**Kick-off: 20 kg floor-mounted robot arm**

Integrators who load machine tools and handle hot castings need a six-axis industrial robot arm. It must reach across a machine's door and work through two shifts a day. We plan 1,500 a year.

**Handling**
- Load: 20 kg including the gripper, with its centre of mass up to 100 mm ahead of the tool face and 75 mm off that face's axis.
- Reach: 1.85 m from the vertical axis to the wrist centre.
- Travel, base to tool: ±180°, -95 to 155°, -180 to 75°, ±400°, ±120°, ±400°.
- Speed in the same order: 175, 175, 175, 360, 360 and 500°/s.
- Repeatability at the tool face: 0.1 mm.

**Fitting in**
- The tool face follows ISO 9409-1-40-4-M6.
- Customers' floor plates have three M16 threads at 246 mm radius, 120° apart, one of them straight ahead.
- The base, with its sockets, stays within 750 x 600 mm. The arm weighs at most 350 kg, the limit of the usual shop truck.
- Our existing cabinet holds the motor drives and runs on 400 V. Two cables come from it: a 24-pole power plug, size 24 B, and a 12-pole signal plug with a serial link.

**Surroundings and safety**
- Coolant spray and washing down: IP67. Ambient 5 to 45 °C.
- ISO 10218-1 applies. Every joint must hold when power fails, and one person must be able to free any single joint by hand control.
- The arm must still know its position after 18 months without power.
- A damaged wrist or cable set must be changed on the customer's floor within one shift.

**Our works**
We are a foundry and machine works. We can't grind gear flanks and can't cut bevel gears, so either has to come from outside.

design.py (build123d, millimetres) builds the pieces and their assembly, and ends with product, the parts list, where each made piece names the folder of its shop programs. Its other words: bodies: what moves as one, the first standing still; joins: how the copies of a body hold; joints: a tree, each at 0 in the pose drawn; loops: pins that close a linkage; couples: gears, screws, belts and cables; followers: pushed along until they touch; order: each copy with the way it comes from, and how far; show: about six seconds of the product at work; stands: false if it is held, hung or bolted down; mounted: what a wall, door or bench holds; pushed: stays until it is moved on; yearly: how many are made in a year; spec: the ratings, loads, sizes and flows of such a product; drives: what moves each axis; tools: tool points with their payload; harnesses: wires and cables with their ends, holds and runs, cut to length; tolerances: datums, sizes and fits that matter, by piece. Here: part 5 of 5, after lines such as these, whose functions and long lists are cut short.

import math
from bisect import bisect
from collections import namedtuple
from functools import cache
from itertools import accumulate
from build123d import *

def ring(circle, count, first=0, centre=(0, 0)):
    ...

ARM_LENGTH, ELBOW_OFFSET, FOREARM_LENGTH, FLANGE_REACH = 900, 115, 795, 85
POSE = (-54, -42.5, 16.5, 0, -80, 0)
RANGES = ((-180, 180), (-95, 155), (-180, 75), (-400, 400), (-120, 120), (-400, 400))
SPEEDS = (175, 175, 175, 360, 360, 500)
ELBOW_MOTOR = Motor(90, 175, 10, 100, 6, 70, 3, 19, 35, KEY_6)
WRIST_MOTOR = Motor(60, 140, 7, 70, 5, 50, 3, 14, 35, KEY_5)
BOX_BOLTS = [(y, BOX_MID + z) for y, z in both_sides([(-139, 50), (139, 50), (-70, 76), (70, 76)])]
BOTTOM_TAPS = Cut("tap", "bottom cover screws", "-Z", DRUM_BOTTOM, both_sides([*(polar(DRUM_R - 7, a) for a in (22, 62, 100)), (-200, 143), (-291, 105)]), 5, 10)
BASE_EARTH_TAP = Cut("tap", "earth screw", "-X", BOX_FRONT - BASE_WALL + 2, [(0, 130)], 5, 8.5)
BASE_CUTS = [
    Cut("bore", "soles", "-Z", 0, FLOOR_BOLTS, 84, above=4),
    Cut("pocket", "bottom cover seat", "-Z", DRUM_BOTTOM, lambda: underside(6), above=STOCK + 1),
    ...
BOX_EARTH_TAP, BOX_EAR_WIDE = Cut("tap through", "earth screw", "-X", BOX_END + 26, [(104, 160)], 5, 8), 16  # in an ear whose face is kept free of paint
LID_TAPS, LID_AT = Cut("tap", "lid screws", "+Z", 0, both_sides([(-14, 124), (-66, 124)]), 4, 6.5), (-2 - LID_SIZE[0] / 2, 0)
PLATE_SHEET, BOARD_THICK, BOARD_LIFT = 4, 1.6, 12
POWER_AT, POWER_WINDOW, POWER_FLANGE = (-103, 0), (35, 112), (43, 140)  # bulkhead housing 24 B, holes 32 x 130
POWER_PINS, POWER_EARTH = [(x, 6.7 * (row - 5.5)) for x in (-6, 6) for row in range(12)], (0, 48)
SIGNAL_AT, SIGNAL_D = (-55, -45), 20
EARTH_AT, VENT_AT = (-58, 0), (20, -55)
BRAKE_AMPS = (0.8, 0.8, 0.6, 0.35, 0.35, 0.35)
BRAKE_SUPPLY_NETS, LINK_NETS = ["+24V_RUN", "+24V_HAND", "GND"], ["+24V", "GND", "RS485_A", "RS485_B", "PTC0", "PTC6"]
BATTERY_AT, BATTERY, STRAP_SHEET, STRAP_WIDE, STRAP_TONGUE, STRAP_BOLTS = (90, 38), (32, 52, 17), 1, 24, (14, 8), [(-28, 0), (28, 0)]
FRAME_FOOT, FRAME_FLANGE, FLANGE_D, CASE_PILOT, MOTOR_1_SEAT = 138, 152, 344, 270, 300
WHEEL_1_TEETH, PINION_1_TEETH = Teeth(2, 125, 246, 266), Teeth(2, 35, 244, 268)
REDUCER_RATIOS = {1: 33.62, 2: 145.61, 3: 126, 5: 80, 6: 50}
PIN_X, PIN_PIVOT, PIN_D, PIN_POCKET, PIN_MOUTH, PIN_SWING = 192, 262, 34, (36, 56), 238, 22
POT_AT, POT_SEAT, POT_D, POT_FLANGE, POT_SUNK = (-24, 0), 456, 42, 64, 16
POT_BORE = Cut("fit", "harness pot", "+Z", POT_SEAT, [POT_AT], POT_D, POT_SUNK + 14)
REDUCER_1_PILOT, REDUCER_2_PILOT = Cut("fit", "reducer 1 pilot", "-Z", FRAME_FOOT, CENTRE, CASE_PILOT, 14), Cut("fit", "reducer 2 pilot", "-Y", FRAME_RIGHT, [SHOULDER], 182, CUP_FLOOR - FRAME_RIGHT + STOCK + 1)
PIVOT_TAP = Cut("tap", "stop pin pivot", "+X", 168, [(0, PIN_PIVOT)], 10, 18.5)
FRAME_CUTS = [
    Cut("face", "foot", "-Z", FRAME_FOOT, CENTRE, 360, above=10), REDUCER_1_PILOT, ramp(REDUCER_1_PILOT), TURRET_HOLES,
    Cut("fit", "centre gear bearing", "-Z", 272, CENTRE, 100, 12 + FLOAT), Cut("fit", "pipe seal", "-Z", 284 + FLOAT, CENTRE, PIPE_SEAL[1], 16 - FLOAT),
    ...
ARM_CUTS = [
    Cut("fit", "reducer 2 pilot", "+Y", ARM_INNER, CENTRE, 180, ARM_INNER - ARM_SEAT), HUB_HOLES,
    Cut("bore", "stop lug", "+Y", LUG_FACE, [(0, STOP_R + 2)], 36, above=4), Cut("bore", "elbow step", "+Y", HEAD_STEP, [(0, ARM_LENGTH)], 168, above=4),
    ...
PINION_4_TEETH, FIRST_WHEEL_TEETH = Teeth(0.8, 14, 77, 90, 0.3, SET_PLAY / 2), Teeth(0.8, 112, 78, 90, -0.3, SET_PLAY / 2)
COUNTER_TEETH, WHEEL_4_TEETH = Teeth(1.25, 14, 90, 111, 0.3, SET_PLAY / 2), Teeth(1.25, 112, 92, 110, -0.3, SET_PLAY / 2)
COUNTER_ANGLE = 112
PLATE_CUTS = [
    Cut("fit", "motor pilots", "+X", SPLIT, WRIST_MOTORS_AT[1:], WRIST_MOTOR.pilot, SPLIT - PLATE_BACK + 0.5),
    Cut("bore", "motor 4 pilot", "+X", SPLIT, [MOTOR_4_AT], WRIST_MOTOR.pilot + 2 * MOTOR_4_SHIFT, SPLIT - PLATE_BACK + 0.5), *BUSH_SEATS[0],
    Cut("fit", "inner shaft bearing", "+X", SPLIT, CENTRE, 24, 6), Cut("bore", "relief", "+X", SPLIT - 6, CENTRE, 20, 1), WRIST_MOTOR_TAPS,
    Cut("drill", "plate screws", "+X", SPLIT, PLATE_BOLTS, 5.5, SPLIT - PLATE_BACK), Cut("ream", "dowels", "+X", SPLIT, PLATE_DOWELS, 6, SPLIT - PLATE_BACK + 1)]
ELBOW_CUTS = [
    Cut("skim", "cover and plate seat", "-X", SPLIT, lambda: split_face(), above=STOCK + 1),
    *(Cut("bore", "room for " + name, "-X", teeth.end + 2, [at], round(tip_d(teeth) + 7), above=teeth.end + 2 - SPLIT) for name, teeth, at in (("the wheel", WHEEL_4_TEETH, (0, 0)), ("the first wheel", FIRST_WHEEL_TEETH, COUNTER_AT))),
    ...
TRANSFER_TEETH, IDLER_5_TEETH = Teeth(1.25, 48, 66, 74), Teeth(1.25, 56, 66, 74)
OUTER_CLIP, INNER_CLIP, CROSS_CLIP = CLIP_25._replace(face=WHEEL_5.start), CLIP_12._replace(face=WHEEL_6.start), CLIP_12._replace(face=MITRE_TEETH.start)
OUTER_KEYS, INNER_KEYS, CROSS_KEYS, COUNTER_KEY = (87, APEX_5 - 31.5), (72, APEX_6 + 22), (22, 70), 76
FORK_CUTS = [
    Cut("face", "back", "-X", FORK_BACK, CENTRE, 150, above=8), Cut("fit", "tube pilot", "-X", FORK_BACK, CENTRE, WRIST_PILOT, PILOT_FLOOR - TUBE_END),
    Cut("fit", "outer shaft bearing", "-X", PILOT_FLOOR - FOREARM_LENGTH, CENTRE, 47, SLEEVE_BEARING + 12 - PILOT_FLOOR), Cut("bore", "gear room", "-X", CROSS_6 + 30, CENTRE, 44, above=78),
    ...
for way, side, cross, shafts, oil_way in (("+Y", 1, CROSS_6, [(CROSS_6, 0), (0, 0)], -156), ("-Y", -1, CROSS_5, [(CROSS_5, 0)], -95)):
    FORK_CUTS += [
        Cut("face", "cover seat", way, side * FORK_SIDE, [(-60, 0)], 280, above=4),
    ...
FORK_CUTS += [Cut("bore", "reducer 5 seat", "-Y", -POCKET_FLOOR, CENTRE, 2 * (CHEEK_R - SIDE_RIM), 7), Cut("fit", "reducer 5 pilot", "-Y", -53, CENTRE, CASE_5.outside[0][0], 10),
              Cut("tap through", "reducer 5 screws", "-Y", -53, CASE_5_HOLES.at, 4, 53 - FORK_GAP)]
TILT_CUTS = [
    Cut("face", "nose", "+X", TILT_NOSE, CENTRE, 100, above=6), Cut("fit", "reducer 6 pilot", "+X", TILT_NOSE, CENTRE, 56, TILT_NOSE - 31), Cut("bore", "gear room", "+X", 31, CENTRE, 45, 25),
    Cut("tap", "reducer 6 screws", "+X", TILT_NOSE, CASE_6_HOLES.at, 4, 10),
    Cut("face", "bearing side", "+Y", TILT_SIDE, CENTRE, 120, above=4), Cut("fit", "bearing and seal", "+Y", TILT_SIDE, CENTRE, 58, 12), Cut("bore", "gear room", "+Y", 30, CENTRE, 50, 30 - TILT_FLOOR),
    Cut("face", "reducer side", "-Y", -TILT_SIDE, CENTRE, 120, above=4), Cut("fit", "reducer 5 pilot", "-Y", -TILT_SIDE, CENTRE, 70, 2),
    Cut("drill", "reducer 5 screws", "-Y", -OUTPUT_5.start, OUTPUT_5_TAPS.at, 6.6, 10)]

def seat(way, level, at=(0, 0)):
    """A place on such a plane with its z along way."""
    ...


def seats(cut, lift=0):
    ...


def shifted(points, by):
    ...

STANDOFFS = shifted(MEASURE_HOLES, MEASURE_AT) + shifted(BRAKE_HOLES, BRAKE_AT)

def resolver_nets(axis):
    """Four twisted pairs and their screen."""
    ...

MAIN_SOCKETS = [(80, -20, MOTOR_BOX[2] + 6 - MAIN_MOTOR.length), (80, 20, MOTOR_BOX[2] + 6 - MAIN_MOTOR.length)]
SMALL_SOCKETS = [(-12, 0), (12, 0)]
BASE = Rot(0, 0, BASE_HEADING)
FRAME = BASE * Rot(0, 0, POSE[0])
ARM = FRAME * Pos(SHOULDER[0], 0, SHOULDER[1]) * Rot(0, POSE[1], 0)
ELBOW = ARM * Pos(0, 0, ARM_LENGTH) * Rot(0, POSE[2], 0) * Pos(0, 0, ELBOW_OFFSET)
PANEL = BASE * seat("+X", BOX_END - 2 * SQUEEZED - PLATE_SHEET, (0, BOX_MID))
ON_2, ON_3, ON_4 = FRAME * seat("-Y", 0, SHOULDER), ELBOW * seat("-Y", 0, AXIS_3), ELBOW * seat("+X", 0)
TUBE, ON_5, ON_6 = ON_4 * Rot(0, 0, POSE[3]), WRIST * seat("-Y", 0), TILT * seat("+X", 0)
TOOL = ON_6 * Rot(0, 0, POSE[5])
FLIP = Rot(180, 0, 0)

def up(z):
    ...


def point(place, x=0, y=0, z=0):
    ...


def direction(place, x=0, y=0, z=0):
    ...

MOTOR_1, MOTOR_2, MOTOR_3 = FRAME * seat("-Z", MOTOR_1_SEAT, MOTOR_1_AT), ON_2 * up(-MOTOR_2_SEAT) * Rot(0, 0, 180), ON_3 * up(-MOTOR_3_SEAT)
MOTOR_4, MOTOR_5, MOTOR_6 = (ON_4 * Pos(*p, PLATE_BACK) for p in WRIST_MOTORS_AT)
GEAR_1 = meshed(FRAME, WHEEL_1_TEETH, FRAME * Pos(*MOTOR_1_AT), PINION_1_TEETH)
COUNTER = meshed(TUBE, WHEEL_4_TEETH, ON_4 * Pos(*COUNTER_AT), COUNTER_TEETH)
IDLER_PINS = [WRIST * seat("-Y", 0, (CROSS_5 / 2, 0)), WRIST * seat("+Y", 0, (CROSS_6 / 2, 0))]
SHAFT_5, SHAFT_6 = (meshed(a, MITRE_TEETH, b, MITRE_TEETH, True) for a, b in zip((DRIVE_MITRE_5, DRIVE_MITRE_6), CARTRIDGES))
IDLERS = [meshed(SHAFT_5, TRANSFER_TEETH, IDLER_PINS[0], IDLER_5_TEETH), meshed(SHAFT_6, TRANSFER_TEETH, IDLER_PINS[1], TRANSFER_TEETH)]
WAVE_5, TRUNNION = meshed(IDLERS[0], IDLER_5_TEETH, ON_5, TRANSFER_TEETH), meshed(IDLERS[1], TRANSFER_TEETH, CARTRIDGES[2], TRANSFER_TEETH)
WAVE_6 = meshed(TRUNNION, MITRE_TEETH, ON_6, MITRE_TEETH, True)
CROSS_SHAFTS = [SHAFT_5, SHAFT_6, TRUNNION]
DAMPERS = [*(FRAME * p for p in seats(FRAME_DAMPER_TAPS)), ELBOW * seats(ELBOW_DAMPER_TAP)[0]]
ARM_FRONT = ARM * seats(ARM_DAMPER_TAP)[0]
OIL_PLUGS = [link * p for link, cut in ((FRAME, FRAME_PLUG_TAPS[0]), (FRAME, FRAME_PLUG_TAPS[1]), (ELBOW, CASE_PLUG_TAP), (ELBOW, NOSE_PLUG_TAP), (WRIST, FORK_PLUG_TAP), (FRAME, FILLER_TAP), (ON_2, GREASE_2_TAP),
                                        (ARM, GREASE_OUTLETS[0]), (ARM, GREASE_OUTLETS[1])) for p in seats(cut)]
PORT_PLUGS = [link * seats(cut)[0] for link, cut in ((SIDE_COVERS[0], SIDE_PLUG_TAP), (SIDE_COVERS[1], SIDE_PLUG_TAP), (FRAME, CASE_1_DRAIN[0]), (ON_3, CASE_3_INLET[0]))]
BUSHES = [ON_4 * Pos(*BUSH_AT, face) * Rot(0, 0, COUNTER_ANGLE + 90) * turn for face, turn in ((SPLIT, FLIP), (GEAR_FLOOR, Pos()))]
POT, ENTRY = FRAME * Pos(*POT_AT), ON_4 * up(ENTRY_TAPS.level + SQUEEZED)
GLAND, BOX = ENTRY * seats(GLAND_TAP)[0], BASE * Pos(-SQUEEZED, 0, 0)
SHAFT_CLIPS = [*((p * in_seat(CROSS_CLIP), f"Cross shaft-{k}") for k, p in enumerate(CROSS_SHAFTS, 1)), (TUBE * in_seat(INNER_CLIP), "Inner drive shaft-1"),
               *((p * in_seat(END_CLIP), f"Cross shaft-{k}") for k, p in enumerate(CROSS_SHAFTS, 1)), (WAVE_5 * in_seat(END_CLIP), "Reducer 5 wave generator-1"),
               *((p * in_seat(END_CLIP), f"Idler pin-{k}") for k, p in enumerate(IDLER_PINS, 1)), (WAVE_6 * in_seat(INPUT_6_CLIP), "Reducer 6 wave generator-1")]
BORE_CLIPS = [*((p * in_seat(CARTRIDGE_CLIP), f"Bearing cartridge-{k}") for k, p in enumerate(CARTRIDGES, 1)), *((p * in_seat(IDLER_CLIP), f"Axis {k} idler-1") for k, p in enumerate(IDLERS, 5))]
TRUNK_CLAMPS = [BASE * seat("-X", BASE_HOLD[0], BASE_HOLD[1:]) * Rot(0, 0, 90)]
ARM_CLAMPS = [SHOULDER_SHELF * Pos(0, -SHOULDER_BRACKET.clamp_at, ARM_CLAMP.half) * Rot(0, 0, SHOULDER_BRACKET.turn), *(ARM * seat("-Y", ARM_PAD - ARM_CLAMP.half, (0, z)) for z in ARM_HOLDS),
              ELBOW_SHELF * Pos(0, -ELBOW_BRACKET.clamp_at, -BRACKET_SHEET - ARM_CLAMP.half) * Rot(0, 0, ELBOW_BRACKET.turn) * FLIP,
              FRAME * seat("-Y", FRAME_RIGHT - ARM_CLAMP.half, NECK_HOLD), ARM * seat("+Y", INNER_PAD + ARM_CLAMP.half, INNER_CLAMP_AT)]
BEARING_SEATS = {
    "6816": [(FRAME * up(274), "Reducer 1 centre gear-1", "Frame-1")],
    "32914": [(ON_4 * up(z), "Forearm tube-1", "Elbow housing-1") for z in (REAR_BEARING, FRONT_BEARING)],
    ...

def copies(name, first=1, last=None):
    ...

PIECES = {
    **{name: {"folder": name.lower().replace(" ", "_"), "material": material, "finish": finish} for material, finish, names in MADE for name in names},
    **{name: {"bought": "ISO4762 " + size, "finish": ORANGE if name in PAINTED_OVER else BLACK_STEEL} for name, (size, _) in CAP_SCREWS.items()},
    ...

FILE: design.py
BODIES = {
    "base": ["Base-1"],
    "frame": ["Frame-1", "Reducer 1 case-1", "Reducer 1 O-ring-1", *copies("Turret screw"), "Pipe seal-1", "Sight cap-1", "Stop pin screw-1", *copies("Main motor", 1, 2), *copies("Motor O-ring", 1, 2),
              *copies("Main motor screw"), "Reducer 2 case-1", "Reducer 2 O-ring-1", *copies("Shoulder screw"), *copies("Damper", 1, 2), *copies("Damper sleeve", 1, 2), *copies("Damper screw", 1, 2),
              *copies("Oil plug", 1, 2), *copies("Oil plug", 6, 7), "Port plug-3", "Shoulder cable bracket-1", *copies("Thread lock bracket screw", 1, 2),
              *copies("Arm clamp half", 1, 2), *copies("Arm clamp screw", 1, 2), *copies("Arm clamp half", 9, 10), *copies("Arm clamp screw", 9, 10),
              "Motor 2 flange-1", "Motor 2 flange O-ring-1", "Harness pot-1", "Harness potting-1", "Pot O-ring-1", *copies("Pot screw")],
    "stop pin": ["Stop pin-1"],
    "centre gear": ["Reducer 1 centre gear-1", "Axis 1 wheel-1", *copies("Axis 1 wheel screw")],
    "rotor 1": ["Main motor rotor-1", "Axis 1 pinion-1", "Pinion washer-1", "Thread lock pinion screw-1"],
    "rotor 2": ["Main motor rotor-2", "Reducer 2 input gear-1"],
    "lower arm": ["Lower arm-1", "Reducer 2 output-1", "Reducer 3 output-1", *copies("Arm hub screw"), *copies("Arm head screw"), "Arm damper-1", "Arm damper sleeve-1", "Arm damper screw-1",
                  *copies("Arm clamp half", 11, 12), *copies("Arm clamp screw", 11, 12),
                  *copies("Arm clamp half", 3, 6), *copies("Arm clamp screw", 3, 6), *copies("Oil plug", 8, 9), *copies("Grease way O-ring", 1, 2), "Hub cover-1", "Hub cap-1", *copies("Hub cover screw", 1, 6)],
    "elbow": ["Elbow housing-1", "Reducer 3 case-1", *copies("Reducer 3 screw"), "Axis 3 motor-1", *copies("Axis 3 motor screw"), "Motor plate-1", *copies("Plate dowel", 1, 2),
              *copies("Motor plate screw"), "Axis 4 motor-1", *copies("Wrist motor", 1, 2), *copies("Wrist motor screw"), "Rear cover-1", "Cover gasket-1", *copies("Rear cover screw"),
              "Harness gland-1", "Nose seal-1", "Damper-3", "Damper sleeve-3", "Damper screw-3", *copies("Oil plug", 3, 4), "Elbow cable bracket-1", *copies("Thread lock bracket screw", 3, 4),
              *copies("Arm clamp half", 7, 8), *copies("Arm clamp screw", 7, 8), "Axis 3 motor O-ring-1", *copies("Wrist motor O-ring", 1, 3), "Notch strip-1",
              *(c for name in ("Eccentric bush", "Bush O-ring", "Bush washer", "Bush nut") for c in copies(name, 1, 2)), "Port plug-4", "Entry gasket-1", "Entry cup-1", *copies("Entry cup screw")],
    "rotor 3": ["Axis 3 motor rotor-1", "Reducer 3 input gear-1"],
    "rotor 4": ["Axis 4 motor rotor-1", "Axis 4 pinion-1"],
    "rotor 5": ["Wrist motor rotor-1", "Wrist motor pinion-1"],
    "rotor 6": ["Wrist motor rotor-2", "Wrist motor pinion-2"],
    "countershaft": ["Countershaft-1", "Axis 4 first wheel-1", "Countershaft key-1"],
    "forearm": ["Forearm tube-1", "Axis 4 wheel-1", *copies("Axis 4 wheel screw"), "Wrist fork-1", *copies("Wrist dowel", 1, 2), *copies("Wrist screw"), *copies("Bearing cartridge", 1, 3), *copies("Cartridge shim", 1, 3),
                *copies("Cartridge screw", 1, 12), *copies("Idler pin", 1, 2), "Reducer 5 circular spline-1", *copies("Reducer 5 screw"), *copies("Wrist cover", 1, 2),
                *copies("Wrist gasket", 1, 2), *copies("Wrist cover screw"), "Oil plug-5", "Preload shim-1", "Wrist O-ring-1", "Cartridge O-ring-1", "Reducer 5 O-ring-1",
                "Outer shaft seal-1", "Seal housing-1", "Seal housing O-ring-1", *copies("Seal housing screw"), "Input sleeve seal-1", *copies("Port plug", 1, 2)],
    "outer shaft": ["Outer drive shaft-1", "Hollow mitre gear-1", *copies("Outer shaft key", 1, 2), "Outer shaft shim-1", "Input sleeve-1", "Inner shaft seal-1", "Input shaft seal-1", "Outer pilot O-ring-1"],
    "inner shaft": ["Inner drive shaft-1", "Input shaft-1", "Coupling spring-1", "Mitre gear-4", "Mitre shim-4", *copies("Inner shaft key", 1, 2), "Inner pilot O-ring-1"],
    **{name: [f"Cross shaft-{k}", f"Mitre gear-{k}", f"Mitre shim-{k}", f"Transfer gear-{k}", *copies("Gear spacer", 2 * k - 1, 2 * k), *copies("Cross shaft key", 2 * k - 1, 2 * k)]
       for k, name in ((1, "cross shaft 5"), (2, "cross shaft 6"))},
    "trunnion shaft": ["Cross shaft-3", "Mitre shim-3", "Transfer gear-3", *copies("Gear spacer", 5, 6), *copies("Cross shaft key", 5, 6)],
    "wheel 5": ["Axis 5 wheel-1"], "wheel 6": ["Axis 6 wheel-1"], "trunnion mitre": ["Mitre gear-3"],
    "idler 5": ["Axis 5 idler-1"], "idler 6": ["Axis 6 idler-1"],
    "input 5": ["Reducer 5 wave generator-1", "Transfer gear-4"],
    "tilt housing": ["Tilt housing-1", "Reducer 5 flexspline-1", *copies("Tilt housing screw"), "Tilt seal-1", "Reducer 6 circular spline-1", *copies("Reducer 6 screw"),
                     *copies("Tilt housing O-ring", 1, 2)],
    "input 6": ["Reducer 6 wave generator-1", "Reducer 6 key-1", "Mitre gear-5", *copies("Mitre shim", 5, 6)],
    "flange": ["Tool flange-1", "Reducer 6 flexspline-1", *copies("Tool flange screw"), *copies("Inner flange screw"), "Flange dowel-1"]}

# Pinions are shrunk on or frozen in, so that no press force goes through a motor.
PRESSED = [
    ("Cable pipe-1", "Reducer 1 carrier-1"), ("Pipe seal-1", "Frame-1"), ("Sight cap-1", "Frame-1"), ("Nose seal-1", "Elbow housing-1"), ("Tilt seal-1", "Tilt housing-1"),
    ("Axis 1 pinion-1", "Main motor rotor-1"), ("Reducer 2 input gear-1", "Main motor rotor-2"), ("Reducer 3 input gear-1", "Axis 3 motor rotor-1"), ("Axis 4 pinion-1", "Axis 4 motor rotor-1"),
    ("Wrist motor pinion-1", "Wrist motor rotor-1"), ("Wrist motor pinion-2", "Wrist motor rotor-2"), ("Axis 4 first wheel-1", "Countershaft-1"),
    ("Hollow mitre gear-1", "Input sleeve-1"), ("Mitre gear-4", "Input shaft-1"), ("Outer shaft seal-1", "Forearm tube-1"), ("Inner shaft seal-1", "Outer drive shaft-1"),
    ("Input sleeve seal-1", "Seal housing-1"), ("Input shaft seal-1", "Input sleeve-1"),
    *((f"Mitre gear-{k}", f"Cross shaft-{k}") for k in (1, 2)), *((f"Transfer gear-{k}", f"Cross shaft-{k}") for k in (1, 2, 3)),
    ("Idler pin-1", "Wrist fork-1"), ("Idler pin-2", "Wrist fork-1"),
    ("Plate dowel-1", "Elbow housing-1"), ("Plate dowel-2", "Elbow housing-1"), *((c, "Forearm tube-1") for c in copies("Wrist dowel", 1, 2)),
    *((c, "Connector plate-1") for c in copies("Standoff", 1, len(STANDOFFS)))]


def bearing(name, k=1):
    return [f"Bearing {name} inner ring-{k}", f"Bearing {name} outer ring-{k}"]


def body_of(copy):
    return next(body for body in BODIES.values() if copy in body)


# Of each bearing the ring that turns under the load is pressed: the inner, but for these. The other is a push fit. The tapered bearings are tight at both rings; the tube goes in chilled.
OUTER_PRESSED = [("6001", 7), ("6001", 8), ("6809", 1), ("6701", 1)]
for name, rows in BEARING_SEATS.items():
    for k, (_, *hosts) in enumerate(rows, 1):
        seated = list(zip(bearing(name, k), hosts))
        PRESSED += seated if name == "32914" else [seated[(name, k) in OUTER_PRESSED]]
        for race, host in seated:
            body_of(host).append(race)
CLIPPED = [(f"{name}-{k}", host) for name, rows in (("Circlip", SHAFT_CLIPS), ("Bore circlip", BORE_CLIPS)) for k, (_, host) in enumerate(rows, 1)] + [("Outer shaft circlip-1", "Outer drive shaft-1")]
for clip, host in CLIPPED:
    body_of(host).append(clip)

AXES = [("base", "frame", FRAME), ("frame", "lower arm", ON_2 * up(80) * FLIP), ("lower arm", "elbow", ON_3 * up(125) * FLIP), ("elbow", "forearm", ON_4 * up(180)),
        ("forearm", "tilt housing", ON_5 * FLIP), ("tilt housing", "flange", ON_6 * up(57))]

# each turning body: what carries it, and its place
SPINDLES = {
    "centre gear": ("frame", FRAME * up(279)), "rotor 1": ("frame", GEAR_1 * up(MOTOR_1_SEAT)), "rotor 2": ("frame", MOTOR_2 * FLIP), "rotor 3": ("elbow", MOTOR_3 * FLIP),
    "rotor 4": ("elbow", MOTOR_4), "rotor 5": ("elbow", MOTOR_5), "rotor 6": ("elbow", MOTOR_6), "countershaft": ("elbow", COUNTER * up(90)),
    "outer shaft": ("forearm", TUBE * up(360)), "inner shaft": ("forearm", TUBE * up(360)), "cross shaft 5": ("forearm", SHAFT_5 * up(45)), "cross shaft 6": ("forearm", SHAFT_6 * up(45)),
    "idler 5": ("forearm", IDLERS[0] * up(70)), "idler 6": ("forearm", IDLERS[1] * up(70)), "input 5": ("forearm", WAVE_5 * up(60)), "trunnion shaft": ("forearm", TRUNNION * up(45)),
    "input 6": ("tilt housing", WAVE_6 * up(40)),
    "wheel 5": ("elbow", TUBE * up(OUTER_KEYS[0])), "wheel 6": ("elbow", TUBE * up(INNER_KEYS[0])), "trunnion mitre": ("tilt housing", TRUNNION * up(CROSS_KEYS[0]))}
# The wrist is a differential. These gears mesh in one link and are keyed to a shaft of the next, so the key adds the turn of the axis between the two.
KEYED = [("wheel 5", "outer shaft", OUTER_CLIP.d), ("wheel 6", "inner shaft", INNER_CLIP.d), ("trunnion mitre", "trunnion shaft", CROSS_CLIP.d)]


def hinge(name, on, moves, place, **more):
    return {"name": name, "type": "hinge", "on": on, "moves": moves, "at": point(place), "axis": direction(place, z=1), **more}


def others_held(axis):
    """While one axis of the differential wrist runs, the other drives hold theirs."""
    return {"after": {f"axis {k}": 0 for k in range(1, 7) if k != axis}} if axis > 3 else {}


def close_fits(cuts):
    """Pilots and bearing seats are finished to H7. Those of the shoulder and the lower arm set no mesh, only a length that is calibrated, and that of the harness pot only seals."""
    return [{"at": point(p, z=-cut.depth / 2), "d": cut.d, "size": "H7", "position": 0.2 if cuts is ARM_CUTS or cut in (REDUCER_2_PILOT, POT_BORE) else 0.06}
            for cut in cuts if cut.kind == "fit" for p in seats(cut)]


def couple(follows, drive, ratio, follower, driver, **more):
    return {"follows": follows, "drive": drive, "ratio": ratio, "between": [follower, driver], **more}


COUPLES = [
    couple("centre gear", "axis 1", -REDUCER_RATIOS[1], "Reducer 1 centre gear-1", "Reducer 1 carrier-1", unit=True),
    couple("rotor 1", "centre gear", -WHEEL_1_TEETH.count / PINION_1_TEETH.count, "Axis 1 pinion-1", "Axis 1 wheel-1"),
    couple("rotor 2", "axis 2", REDUCER_RATIOS[2], "Reducer 2 input gear-1", "Reducer 2 output-1", unit=True),
    couple("rotor 3", "axis 3", -REDUCER_RATIOS[3], "Reducer 3 input gear-1", "Reducer 3 output-1", unit=True),
    couple("countershaft", "axis 4", -WHEEL_4_TEETH.count / COUNTER_TEETH.count, "Countershaft-1", "Axis 4 wheel-1"),
    couple("rotor 4", "countershaft", -FIRST_WHEEL_TEETH.count / PINION_4_TEETH.count, "Axis 4 pinion-1", "Axis 4 first wheel-1"),
    couple("input 5", "axis 5", REDUCER_RATIOS[5], "Reducer 5 wave generator-1", "Reducer 5 flexspline-1", unit=True),
    couple("idler 5", "input 5", -TRANSFER_TEETH.count / IDLER_5_TEETH.count, "Axis 5 idler-1", "Transfer gear-4"),
    couple("cross shaft 5", "idler 5", -IDLER_5_TEETH.count / TRANSFER_TEETH.count, "Transfer gear-1", "Axis 5 idler-1"),
    couple("outer shaft", "cross shaft 5", 1, "Hollow mitre gear-1", "Mitre gear-1"),
    couple("rotor 5", "wheel 5", -1, "Wrist motor pinion-1", "Axis 5 wheel-1"),
    couple("input 6", "axis 6", -REDUCER_RATIOS[6], "Reducer 6 wave generator-1", "Reducer 6 flexspline-1", unit=True),
    couple("trunnion mitre", "input 6", -1, "Mitre gear-3", "Mitre gear-5"),
    couple("idler 6", "trunnion shaft", -1, "Axis 6 idler-1", "Transfer gear-3"),
    couple("cross shaft 6", "idler 6", -1, "Transfer gear-2", "Axis 6 idler-1"),
    couple("inner shaft", "cross shaft 6", -1, "Mitre gear-4", "Mitre gear-2"),
    couple("rotor 6", "wheel 6", -1, "Wrist motor pinion-2", "Axis 6 wheel-1")]


def put(names, place=None, travel=0):
    """A step of the order: the copies come along the z of a place, from its -z side if travel is negative."""
    step = {"put": [names] if isinstance(names, str) else names}
    return step | {"from": direction(place, z=travel), "travel": abs(travel)} if place else step


def group(name, *steps):
    return {"group": name, "steps": list(steps)}


def key_in(name, place):
    return put(name, place * Rot(0, 90, 0), 10)


def damper_on(k):
    return [put(f"{name}-{k}", DAMPERS[k - 1], 40) for name in ("Damper", "Damper sleeve", "Damper screw")]


def clamp_on(kind, places, k, sunk=0):
    return [put(names, places[k - 1], travel + sunk) for names, travel in ((f"{kind} clamp half-{2 * k - 1}", 30), (f"{kind} clamp half-{2 * k}", 30), (copies(f"{kind} clamp screw", 2 * k - 1, 2 * k), 52))]


def cartridge_in(k):
    place = CROSS_SHAFTS[k - 1]
    sealed = [put("Cartridge O-ring-1", place, -50)] if place is TRUNNION else []
    return [group(f"spindle {k}", put(f"Cross shaft-{k}"), put(bearing("6001", 2 * k - 1), place, -40), put(bearing("6001", 2 * k), place, 40)),
            group(f"cartridge {k}", put(f"Bearing cartridge-{k}"), put(f"@spindle {k}", place, -60), put(f"Bore circlip-{k}", place, -30), put(f"Gear spacer-{2 * k - 1}", place, -30),
                  put(f"Mitre shim-{k}", place, -30), put(f"Gear spacer-{2 * k}", place, 30), key_in(copies("Cross shaft key", 2 * k - 1, 2 * k), place),
                  put(f"Mitre gear-{k}", place, -30), put(f"Circlip-{k}", place, -10), put(f"Cartridge shim-{k}", place, -60), *sealed),
            put(f"@cartridge {k}", place, 70), put(copies("Cartridge screw", 4 * k - 3, 4 * k), place, 30), put(f"Transfer gear-{k}", place, 30), put(f"Circlip-{k + 4}", place, 10)]


def cheek_shut(k):
    place = IDLER_PINS[k - 1]
    return [put(f"Idler pin-{k}", place, 40), group(f"idler {k}", put(f"Axis {k + 4} idler-1"), put(bearing("6001", k + 6), place, -20), put(f"Bore circlip-{k + 3}", place, -10)),
            put(f"@idler {k}", place, 30), put(f"Circlip-{k + 8}", place, 10), put(f"Wrist gasket-{k}", place, 30), put(f"Wrist cover-{k}", place, 30),
            put([*copies("Wrist cover screw", 10 * k - 9, 10 * k), f"Port plug-{k}"], place, 30)]


def bush_in(k):
    place = BUSHES[k - 1]
    return [group(f"bush {k}", put(f"Eccentric bush-{k}"), put(f"Bush O-ring-{k}", place, 30)), put(f"@bush {k}", place, -80), put(f"Bush washer-{k}", place, 150), put(f"Bush nut-{k}", place, 150)]


# The main harness is made, potted and tested on a bench, with its pot and its entry cup on it, and goes in and comes out whole: its pot and tails pass down the lower arm, the tails on through neck and cable pipe,
# its elbow plugs through the entry's window, and all its clamps are split. Pot, clamps and earth screws are listed ahead of it; they are closed once it lies in place
ORDER = [
    put("Base-1"),
    group("reducer 1", put(["Reducer 1 carrier-1", "Reducer 1 case-1", "Reducer 1 centre gear-1"]), put("Cable pipe-1", BASE, -210), put("Reducer 1 O-ring-1", BASE, 180),
          put("Axis 1 wheel-1", BASE, 80), put(copies("Axis 1 wheel screw"), BASE, 40), put(bearing("6816"), BASE, 50), put("Port plug-3", PORT_PLUGS[2], 20), put("Carrier O-ring-1", BASE, -20)),
    put("@reducer 1", BASE, 100), put(copies("Carrier screw"), BASE, -140),
    group("frame", put("Frame-1"), put("Pipe seal-1", BASE, -180), put("Stop pin-1", BASE, -160), put("Stop pin screw-1", FRAME * seat("+X", 0), 140)),
    put("@frame", BASE, 200), put(copies("Turret screw"), BASE, 480), put(["Sight cap-1", *copies("Oil plug", 1, 2)], ON_2, -40), put("Oil plug-6", BASE, 30),
    group("motor 1", put(["Main motor-1", "Main motor rotor-1"]), put("Motor O-ring-1", MOTOR_1, 70), put("Axis 1 pinion-1", MOTOR_1, 40), put("Pinion washer-1", MOTOR_1, 20), put("Thread lock pinion screw-1", MOTOR_1, 30)),
    put("@motor 1", MOTOR_1, -120), put(copies("Main motor screw", 1, 4), MOTOR_1, -320),
    group("reducer 2", put(["Reducer 2 case-1", "Reducer 2 output-1"]), put("Reducer 2 O-ring-1", ON_2, -20), put("Grease way O-ring-1", ON_2, 20)),
    put("@reducer 2", ON_2, 60), put("Motor 2 flange O-ring-1", ON_2, -150), put("Motor 2 flange-1", ON_2, -150), put([*copies("Shoulder screw"), "Oil plug-7"], ON_2, -170),
    group("motor 2", put(["Main motor-2", "Main motor rotor-2"]), put("Motor O-ring-2", ON_2, 70), put("Reducer 2 input gear-1", ON_2, 40)),
    put("@motor 2", ON_2, -200), put(copies("Main motor screw", 5, 8), ON_2, -320), *damper_on(1), *damper_on(2),
    put("Lower arm-1", ON_2, 100), put([*copies("Arm hub screw"), "Oil plug-8"], ON_2, 120), *(put(f"Arm damper{part}-1", ARM_FRONT, 40) for part in ("", " sleeve", " screw")),
    put("Hub cover-1", ON_2, 40), put(copies("Hub cover screw", 1, 6), ON_2, 40), put("Hub cap-1", ON_2, 30),
    group("tube", put("Forearm tube-1"), put("Outer shaft seal-1", ON_4, -20), put(copies("Wrist dowel", 1, 2), ON_4, 30)),
    group("countershaft", put("Countershaft-1"), key_in("Countershaft key-1", COUNTER), put("Axis 4 first wheel-1", ON_4, -50), put(bearing("6000", 1), ON_4, -20), put(bearing("6000", 2), ON_4, 20)),
    group("outer shaft", put("Outer drive shaft-1"), put("Inner shaft seal-1", ON_4, -20)), group("motor plate", put("Motor plate-1"), *bush_in(1)),
    # The countershaft's bearing and first wheel lie on either side of the axis 4 wheel, so the two go into the housing in mesh.
    group("wheel 4", put("Axis 4 wheel-1"), put(bearing("6005", 1), ON_4, 40), put("@countershaft", ON_4 * Rot(0, 0, COUNTER_ANGLE) * Rot(0, 90, 0), 60)),
    group("motor 4", put(["Axis 4 motor-1", "Axis 4 motor rotor-1"]), put("Axis 4 pinion-1", ON_4, 40), put("Wrist motor O-ring-1", ON_4, 50)),
    *(group(f"motor {k + 4}", put([f"Wrist motor-{k}", f"Wrist motor rotor-{k}"]), put(f"Wrist motor pinion-{k}", ON_4, 40), put(f"Wrist motor O-ring-{k + 1}", ON_4, 50)) for k in (1, 2)),
    group("motor 3", put(["Axis 3 motor-1", "Axis 3 motor rotor-1"]), put("Reducer 3 input gear-1", ON_3, 40), put("Axis 3 motor O-ring-1", ON_3, 70)),
    group("upper arm", put("Elbow housing-1"), put(bearing("32914", 2), ON_4, 50), put("Nose seal-1", ON_4, 30), put("@tube", ON_4, 180),
          put(bearing("32914", 1), ON_4, -230), *bush_in(2),
          put("Preload shim-1", ON_4, -230), put("@wheel 4", ON_4, -230), put(copies("Axis 4 wheel screw"), ON_4, -70),
          put("@outer shaft", ON_4, 560), put("Inner drive shaft-1", ON_4, 620), key_in("Outer shaft key-1", TUBE), put("Axis 5 wheel-1", ON_4, -60), put("Outer shaft circlip-1", ON_4, -30),
          key_in("Inner shaft key-1", TUBE), put("Axis 6 wheel-1", ON_4, -40), put("Circlip-4", ON_4, -20),
          put(bearing("6901", 1), ON_4, -20), put(copies("Plate dowel", 1, 2), ON_4, -30),
          put("@motor plate", ON_4, -170), put(copies("Motor plate screw"), ON_4, -40), *(put(f"@motor {k}", ON_4, -60) for k in (4, 5, 6)), put(copies("Wrist motor screw"), ON_4, -170),
          put(["Reducer 3 case-1", "Reducer 3 output-1"], ON_3, 50), put([*copies("Reducer 3 screw"), "Grease way O-ring-2"], ON_3, 80), put("Port plug-4", PORT_PLUGS[3], 30),
          put("@motor 3", ON_3, -320), put(copies("Axis 3 motor screw"), ON_3, -220),
          *damper_on(3), put("Oil plug-3", ON_4, 20), put("Oil plug-4", OIL_PLUGS[3], 30), put("Elbow cable bracket-1", ON_4, 40), put(copies("Thread lock bracket screw", 3, 4), ON_4, 120)),
    put("@upper arm", ON_3, -120), put([*copies("Arm head screw"), "Oil plug-9"], ON_3, 80),
    group("tilt housing", put("Tilt housing-1"), put(bearing("6809"), TRUNNION, 30), put("Tilt seal-1", TRUNNION, 20)),
    group("reducer 6", put(["Reducer 6 circular spline-1", "Reducer 6 flexspline-1", "Reducer 6 wave generator-1"]), put("Mitre shim-5", ON_6, -30), key_in("Reducer 6 key-1", WAVE_6), put("Mitre gear-5", ON_6, -30),
          put("Mitre shim-6", ON_6, -10), put("Circlip-11", ON_6, -10), put("Tilt housing O-ring-2", ON_6, -50)),
    group("reducer 5", put(["Reducer 5 circular spline-1", "Reducer 5 flexspline-1", "Reducer 5 wave generator-1"]), put(["Reducer 5 O-ring-1", "Tilt housing O-ring-1"], ON_5, -30)),
    group("input shaft", put("Input shaft-1"), key_in("Inner shaft key-2", TUBE), put("Mitre gear-4", ON_4, 40), put("Mitre shim-4", ON_4, 20), put(bearing("6901", 2), ON_4, 20)),
    group("input sleeve", put("Input sleeve-1"), put(bearing("6701"), ON_4, 60), put("Input shaft seal-1", ON_4, -20), put(bearing("6806"), ON_4, -60), put(bearing("6005", 2), ON_4, 50),
          put("Outer shaft shim-1", ON_4, 30), key_in("Outer shaft key-2", TUBE), put("Hollow mitre gear-1", ON_4, 30)),
    group("seal housing", put("Seal housing-1"), put("Input sleeve seal-1", ON_4, 40), put("Seal housing O-ring-1", ON_4, 20)),
    # The wrist is built, shimmed, filled and run on a bench, and goes on as a unit; with axis 5 at zero a long key reaches its four screws past the tilt housing.
    group("wrist", put("Wrist fork-1"), put("@input shaft", ON_4, -130), put("@input sleeve", ON_4, -150), put("@seal housing", ON_4, -110),
          put([*copies("Seal housing screw"), "Wrist O-ring-1", "Outer pilot O-ring-1", "Inner pilot O-ring-1"], ON_4, -110),
          put(copies("Wrist screw"), ON_4, 280), put("@tilt housing", ON_4, 140), put("@reducer 5", ON_5, 50), put(copies("Reducer 5 screw"), ON_5, 40), put(copies("Tilt housing screw"), ON_5, -140),
          *cartridge_in(1), *cartridge_in(2), *cartridge_in(3), put("Transfer gear-4", ON_5, 30), put("Circlip-8", ON_5, 10), *cheek_shut(1), *cheek_shut(2),
          put("@reducer 6", ON_6, 70), put(copies("Reducer 6 screw"), ON_6, 40), put("Flange dowel-1", ON_6, 20), put("Tool flange-1", ON_6, 30), put([*copies("Tool flange screw"), *copies("Inner flange screw")], ON_6, 40), put("Oil plug-5", OIL_PLUGS[4], 30)),
    put("Coupling spring-1", ON_4, 100), put("@wrist", ON_4, 140),
    put("Shoulder cable bracket-1", ON_2, 40), put(copies("Thread lock bracket screw", 1, 2), ON_2, 100),
    group("harness pot", put("Harness pot-1"), {"put": ["Harness potting-1"], "in_place": "poured"}, put("Pot O-ring-1", BASE, -30)), put("@harness pot", BASE, 100), put(copies("Pot screw"), BASE, 100),
    put("Entry gasket-1", ON_4, 60),
    *clamp_on("Trunk", TRUNK_CLAMPS, 1), *(step for k in range(1, 6) for step in clamp_on("Arm", ARM_CLAMPS, k)), *clamp_on("Arm", ARM_CLAMPS, 6, 60),
    group("brake unit", put("Brake board-1"), put(copies("Brake release button", 1, 6), PANEL, -20)),
    group("connector plate", put("Connector plate-1"), put(copies("Standoff", 1, len(STANDOFFS)), PANEL, -20), put("Button membrane-1", PANEL, -20),
          put(["Power socket-1", "Signal socket-1", "Button guard-1", "Earth stud-1", "Breather drain-1"], PANEL, -40),
          put([*copies("Power socket screw"), *copies("Signal socket screw"), *copies("Guard screw")], PANEL, -30), put(["Measurement board-1", "Backup battery-1"], PANEL, 30),
          put("@brake unit", PANEL, 30), put("Battery strap-1", PANEL, 30), put([*copies("Board screw"), *copies("Strap screw"), "Earth nut-1"], PANEL, 30)),
    put("Base earth screw-1", PANEL, -100), put("Plate gasket-2", PANEL, -40), put("Connector box-1", PANEL, -60), put("Box earth screw-1", PANEL, -50),
    group("entry cup", put("Entry cup-1"), put("Harness gland-1", ON_4, 45)), put("@entry cup", ON_4, 65), put(copies("Entry cup screw"), ON_4, 50),
    put("Plate gasket-1", PANEL, -40), put("@connector plate", PANEL, -60),
    put(copies("Bonded washer", 1, len(BOX_BOLTS)), PANEL, -20), put(copies("Connector box screw"), PANEL, -120),
    put(copies("Lid spacer", 1, len(LID_TAPS.at)), BASE, 30), put("Box lid-1", BASE, 30), put(copies("Box lid screw", 1, len(LID_TAPS.at)), BASE, 30),
    put("Bottom gasket-1", BASE, -30), put("Bottom cover-1", BASE, -30), put(copies("Bottom cover screw", 1, len(BOTTOM_TAPS.at)), BASE, -30),
    group("rear cover", put("Rear cover-1"), put("Notch strip-1", ON_4, 170)),
    put("Cover gasket-1", ON_4, -200), put("@rear cover", ON_4, -220), put(copies("Rear cover screw"), ON_4, -240)]

# The drives, contactors and stop circuit stand in the controller's cabinet, with the fuses of every rail; the stop button there cuts the phases and +24V_RUN.
# Power socket: U, V, W of six motors from the six drives (400 V; 8 A on axes 1 and 2, 3.5 A on 3, 1.6 A on 4 to 6), and PE from its leading contact to the plate's stud, the earth screws of base and connector box, and the motors.
#   +24V_RUN, 3.3 A, releases all brakes through the brake board; +24V_HAND, 0.8 A, releases the one whose button is pressed.
#   In a power cut a 24 V battery pack, plugged in here instead of the cabinet's cable, feeds +24V_HAND alone, by pins 22 and 23.
# Signal socket: +24V, 0.1 A, for the measurement board, its RS-485 pair, and the loop through the six winding thermistors.
# The measurement board makes 9 V and 3.3 V, excites the resolvers with 4 V and reads them differentially. Without mains the 7.2 V battery feeds only the sleeping processor,
#   which pulses the resolvers to keep their turn counts: about 0.15 mA, or two years.
# The main harness reaches every motor with phases, PE and brake on one plug, and resolver and thermistor in twisted pairs under a screen that is earthed at the board.
# Every wire that lies with the phases is insulated for 600 V, and every plug on a motor is sealed to IP67, so the rear cover has only to keep dirt off.
PHASES = [("1.5", 8), ("1.5", 8), ("0.75", 3.5), ("0.5", 1.6), ("0.5", 1.6), ("0.5", 1.6)]  # mm2 and A by axis
CORE_COLOURS = ["white", "brown", "green", "yellow", "grey", "pink", "blue", "red", "black"]  # the last is the sleeved drain wire of the screen
MOTORS = [("Main motor-1", MOTOR_1), ("Main motor-2", MOTOR_2), ("Axis 3 motor-1", MOTOR_3), ("Axis 4 motor-1", MOTOR_4), ("Wrist motor-1", MOTOR_5), ("Wrist motor-2", MOTOR_6)]
PLUG_EXITS = {3: -75, 4: -90, 5: -90, 6: -90}  # by axis, the angle at which the cables leave the angled plugs


def motor_ends(axis):
    copy, place = MOTORS[axis - 1]
    back = -(ELBOW_MOTOR if axis == 3 else WRIST_MOTOR).length - 4
    sockets = zip(("M17 6", "M12 12"), MAIN_SOCKETS) if axis < 3 else zip(("M12 power 6", "M12 12"), [(*p, back) for p in SMALL_SOCKETS])
    turned_plug = place * Rot(0, 0, PLUG_EXITS.get(axis, -90))
    angled = {"exit": direction(turned_plug, 1), "fitted_in_place": True} if axis in PLUG_EXITS else {}  # on the harness bench these plugs go on after the gland
    return {f"{name}{axis}": {"on": copy, "by": plug, "at": point(place, *at), "out": direction(place, z=1 if axis < 3 else -1), "row": direction(turned_plug, y=1),
                              "keyed": "axis number on plug and socket, and the branch's length", **angled} for name, (plug, at) in zip(("motor", "resolver"), sockets)}


def hold(place, at=(0, 0, 0), along=(0, 1, 0), **by):
    return {"at": point(place, *at), "along": direction(place, *along), **by}


def led(place, *points):
    return [point(place, *p) for p in points]


def sleeved(*via):
    return {"via": list(via), "cover": "sleeve"}


def painted(*via):
    """The branches that lie still on the frame are painted with it."""
    return {"via": list(via), "cover": "orange sleeve"}


def taped(*via):
    return {"via": list(via), "cover": "tape"}


INWARD, TO_MOTOR_2 = direction(PANEL, z=1), led(FRAME, (-14, 30, 498), (20, 80, 478))
HARNESSES = [
    {"name": "Main", "after": "Box earth screw-1",
     "ends": {"power": {"on": "Power socket-1", "by": "spring", "at": point(PANEL, *POWER_AT, 16), "out": INWARD,
                        "pins": {str(k): point(PANEL, *p, 16) for k, p in zip([*range(1, 25), "PE"], shifted([*POWER_PINS, POWER_EARTH], POWER_AT))}},
              "earth": {"on": "Earth stud-1", "by": "ring M5", "at": point(PANEL, *EARTH_AT, PLATE_SHEET), "out": direction(PANEL, 1), "row": INWARD},
              "bond": {"on": "Base earth screw-1", "by": "ring M5", "at": point(BASE * seats(BASE_EARTH_TAP)[0]), "out": direction(BASE, y=-1), "row": direction(BASE, -1)},
              "box": {"on": "Box earth screw-1", "by": "ring M5", "at": point(BOX * seats(BOX_EARTH_TAP)[0]), "out": direction(BASE, z=-1), "row": direction(BASE, -1)},
              "star": hold(BASE, (-262, -50, 100), (0, 1, 0), by="splice"),
              "release": {"board": "Brake board-1", "ref": "J1"}, "brakes": {"board": "Brake board-1", "ref": "J2"},
              **{f"input{axis}": {"board": "Measurement board-1", "ref": f"J{axis}", "keyed": "axis number on plug and board"} for axis in range(1, 7)},
              **{name: end for axis in range(1, 7) for name, end in motor_ends(axis).items()}},
     "holds": {"base": hold(TRUNK_CLAMPS[0], by="Trunk clamp half-2"), "frame": hold(POT, (0, 0, POT_SEAT - 6), (0, 0, 1), by="Harness potting-1"),
               **{name: hold(place, by=f"Arm clamp half-{2 * k}") for k, (name, place) in enumerate(zip(("shoulder", "arm_low", "arm_high", "elbow", "neck", "arm_inside"), ARM_CLAMPS), 1)},
               "gland": hold(GLAND, (0, 0, 9), (0, 0, 1), by="Harness gland-1", after="@entry cup"),
               "fan": hold(BASE, (-288, -40, 46), (0, 1, 0)), "wrist": hold(ELBOW, (-112, 95, -118), (-1, -3, 1), body="elbow")},
     "runs": [taped("base", 320, *led(BASE, (-222, -80, 60), (-250, -112, 100), (-285, -110, 125), (-325, -103, 97)), "power"), ["base", 145, *led(BASE, (-243, -82, 80)), "star"],
              ["star", 215, *led(BASE, (-285, 15, 100)), *led(PANEL, (5, -3, 55), (-20, 0, 35)), "earth"], ["star", 115, *led(BASE, (-250, -75, 120)), "bond"], ["star", 250, *led(BASE, (-270, 60, 100), (-335, 104, 110)), "box"],
              taped("base", 345, *led(BASE, (-235, -90, 80), (-265, -70, 140), (-290, 0, 138)), "brakes"), ["power", 130, *led(PANEL, (-72, 20, 72)), "release"], {"via": ["base", 155, *led(BASE, (-255, -80, 46)), "fan"], "cover": "ties"},
              *(["fan", length, *led(BASE, (-275, 16 * axis - 14, 62)), f"input{axis}"] for axis, length in enumerate((155, 170, 185, 205, 220, 240), 1)),
              {"via": ["base", 692, *led(BASE, (-205, 60, 56), (-140, 78, 52), (-70, 52, 48), (-12, 10, 60), (0, 0, 110), (0, 0, 200)), *led(FRAME, (-12, 0, 340)), "frame"], "cover": "braid"},
              painted("frame", 220, *led(FRAME, (-30, 28, 500), (-48, 66, 480), (-74, 56, 448)), "motor1"), painted("frame", 230, *led(FRAME, (-34, 20, 505), (-62, 46, 485), (-80, 12, 452)), "resolver1"),
              painted("frame", 230, *TO_MOTOR_2, "motor2"), painted("frame", 255, *TO_MOTOR_2, "resolver2"),
              painted("frame", 228, *led(FRAME, (-32, -8, 486), (-52, -30, 496), (-72, -54, 476), (-73, -63, 430)), "neck"),
              painted("neck", 202, *led(FRAME, (-68, -78, 320), (-66, -112, 299), (-50, -142, 274), (-24, -160, 258)), "shoulder"),
              sleeved("shoulder", 560, *led(FRAME, (55, -280, 275), (130, -310, 360)), *led(ARM, (0, -255, 50)), "arm_low"),
              sleeved("arm_low", 434, *led(ARM, (0, -222, 250), (0, -186, 320), (0, -170, 420)), "arm_inside", 199, *led(ARM, (0, -200, 700)), "arm_high"),
              sleeved("arm_high", 480, *led(ARM, (45, -260, 940), (150, -200, 955)), "elbow"),
              sleeved("elbow", 162, *led(ELBOW, (154, -14, -136), (122, 20, -162)), "gland"),
              *(["gland", length, *led(ELBOW, (20, 42, -176), (x, 92, -184)), name] for name, length, x in (("motor3", 190, -4), ("resolver3", 180, 16))),
              taped("gland", 258, *led(ELBOW, (12, 42, -176), (-20, 92, -173), (-70, 126, -148)), "wrist"),
              *(taped("wrist", lengths[axis - 4], *led(ELBOW, (-126, y, -72)), f"{name}{axis}")
                for name, lengths, lanes in (("motor", (280, 165, 240), (-5, 35, -45)), ("resolver", (260, 150, 220), (15, 57, -20))) for axis, y in enumerate(lanes, 4))],
     "wires": [*([f"{phase}{axis}", f"power.{3 * axis - 3 + k}", f"motor{axis}.{k}", f"{size} mm2 flex 600 V {colour}", amps]
                 for axis, (size, amps) in enumerate(PHASES, 1) for k, (phase, colour) in enumerate(zip("UVW", ("brown", "black", "grey")), 1)),
               *(["PE", "star.1", f"motor{axis}.4", f"{size} mm2 flex 600 V green-yellow"] for axis, (size, _) in enumerate(PHASES, 1)),
               *(["PE", "star.1", end, "1.5 mm2 flex green-yellow"] for end in ("earth.1", "bond.1", "box.1", "power.PE")),
               *([net, f"brakes.{axis + 6 * k}", f"motor{axis}.{5 + k}", f"0.34 mm2 flex 600 V {colour}", amps]
                 for axis, amps in enumerate(BRAKE_AMPS, 1) for k, (net, colour) in enumerate(((f"BRAKE{axis}", "red"), ("GND", "blue")))),
               *([net, f"power.{20 + k}", f"release.{k}", f"0.5 mm2 600 V {colour}", 3.3] for k, (net, colour) in enumerate(zip(BRAKE_SUPPLY_NETS, ("red", "orange", "blue")), 1))],
     "cables": [{"kind": "4x2x0.14 PTFE twisted pair screened robot cable", "d": 4.1, "from": f"input{axis}", "to": f"resolver{axis}",
                 "cores": [[net, str(k), str(k), colour, 0.02] for k, (net, colour) in enumerate(zip(resolver_nets(axis), CORE_COLOURS), 1)]} for axis in range(1, 7)]},
    {"name": "Link", "after": "Board screw-1",
     "ends": {"socket": {"on": "Signal socket-1", "by": "solder", "at": point(PANEL, *SIGNAL_AT, 14), "out": INWARD, "pins": {str(k): point(PANEL, *p, 14) for k, p in enumerate(ring(11, 6, 0, SIGNAL_AT), 1)}},
              "board": {"board": "Measurement board-1", "ref": "J7"}},
     "runs": [{"via": ["socket", 110, *led(PANEL, (-32, -37, 62)), "board"], "cover": "twisted"}],
     "wires": [[net, f"socket.{k}", f"board.{k}", f"0.25 mm2 {colour}", 0.1] for k, (net, colour) in enumerate(zip(LINK_NETS, CORE_COLOURS), 1)]},
    {"name": "Battery", "after": "Board screw-1",
     "ends": {"cell": {"on": "Backup battery-1", "by": "lead", "at": point(PANEL, BATTERY_AT[0] + 11, BATTERY_AT[1] - 20, PLATE_SHEET + BATTERY[2]), "out": INWARD, "row": direction(PANEL, 1), "pitch": 2.5},
              "board": {"board": "Measurement board-1", "ref": "J8"}},
     "runs": [["cell", 85, *led(PANEL, (124, 0, 45)), "board"]],
     "wires": [["VBAT", "cell.1", "board.1", "AWG24 red", 0.01], ["GND", "cell.2", "board.2", "AWG24 black", 0.01]]}]

product = {
    "name": "Six-axis industrial robot arm",
    "yearly": 1500,
    "pieces": PIECES,
    "bodies": BODIES,
    "joins": [[a, b, "press"] for a, b in PRESSED] + [[a, b, "snap"] for a, b in CLIPPED] + [["Harness potting-1", "Harness pot-1", "glue"], ["Notch strip-1", "Rear cover-1", "glue"]]
             + [[c, "Brake board-1", "solder"] for c in copies("Brake release button", 1, 6)],
    "joints": [*(hinge(f"axis {k}", *axis, range=[low - now, high - now], **others_held(k)) for k, (axis, (low, high), now) in enumerate(zip(AXES, RANGES, POSE), 1)),
               *(hinge(name, on, name, place) for name, (on, place) in SPINDLES.items()),
               hinge("stop pin", "frame", "stop pin", FRAME * seat("+X", PIN_X, PIVOT_TAP.at[0]), range=[-PIN_SWING, PIN_SWING])],
    "loops": [{"between": [gear, shaft], "at": point(SPINDLES[gear][1], d / 2), "axis": direction(SPINDLES[gear][1], z=1)} for gear, shaft, d in KEYED],
    "couples": COUPLES,
    "followers": [{"joint": "stop pin", "between": ["Stop pin-1", "Base-1"], "pushed": True}],
    "drives": [
        {"joint": "axis 1", "by": ["Main motor-1", "Main motor rotor-1"], "rated": 980, "peak": 2450, "speed": SPEEDS[0], "brake": True},
        {"joint": "axis 2", "by": ["Main motor-2", "Main motor rotor-2"], "rated": 1220, "peak": 3060, "speed": SPEEDS[1], "brake": True},
        {"joint": "axis 3", "by": ["Axis 3 motor-1", "Axis 3 motor rotor-1"], "rated": 400, "peak": 1020, "speed": SPEEDS[2], "brake": True},
        {"joint": "axis 4", "by": ["Axis 4 motor-1", "Axis 4 motor rotor-1"], "rated": 60, "peak": 130, "speed": SPEEDS[3], "brake": True},
        {"joint": "axis 5", "by": ["Wrist motor-1", "Wrist motor rotor-1"], "rated": 44, "peak": 96, "speed": SPEEDS[4], "brake": True, "with": "axis 4"},
        {"joint": "axis 6", "by": ["Wrist motor-2", "Wrist motor rotor-2"], "rated": 17, "peak": 39, "speed": SPEEDS[5], "brake": True, "with": "axis 5"}],  # and with axis 4
    "tools": [{"on": "Tool flange-1", "at": point(TOOL, z=FLANGE_REACH), "payload_kg": 20}],
    "harnesses": HARNESSES,
    "order": ORDER,
    "show": [{"move": dict(zip(("axis 1", "axis 2", "axis 3", "axis 4", "axis 5", "axis 6"), (a - now for a, now in zip(angles, POSE)))), "seconds": seconds} for angles, seconds in (
        ((-70, 42, 12, 0, 36, 0), 1.5), ((-70, 5, 0, 0, 85, 90), 0.9), ((10, -10, -20, 150, 45, 220), 1.2), ((112, 38, 18, 0, 34, 400), 1.5), (POSE, 1.9))],
    "stands": False,
    "mounted": ["Base-1"],
    "tolerances": {**{name: {"general": "ISO 2768-mK", "features": close_fits(cuts)} for name, cuts in (
        ("Base", BASE_CUTS), ("Frame", FRAME_CUTS), ("Lower arm", ARM_CUTS), ("Elbow housing", ELBOW_CUTS), ("Motor plate", PLATE_CUTS), ("Wrist fork", FORK_CUTS), ("Tilt housing", TILT_CUTS))},
                   "together": [["Elbow housing", "Motor plate"]]},
    "spec": {"grams": 300000, "volts": 400, "watts": 3400, "ip": 67, "mates": [["Tool flange-1", "PCD 40"]]},
}
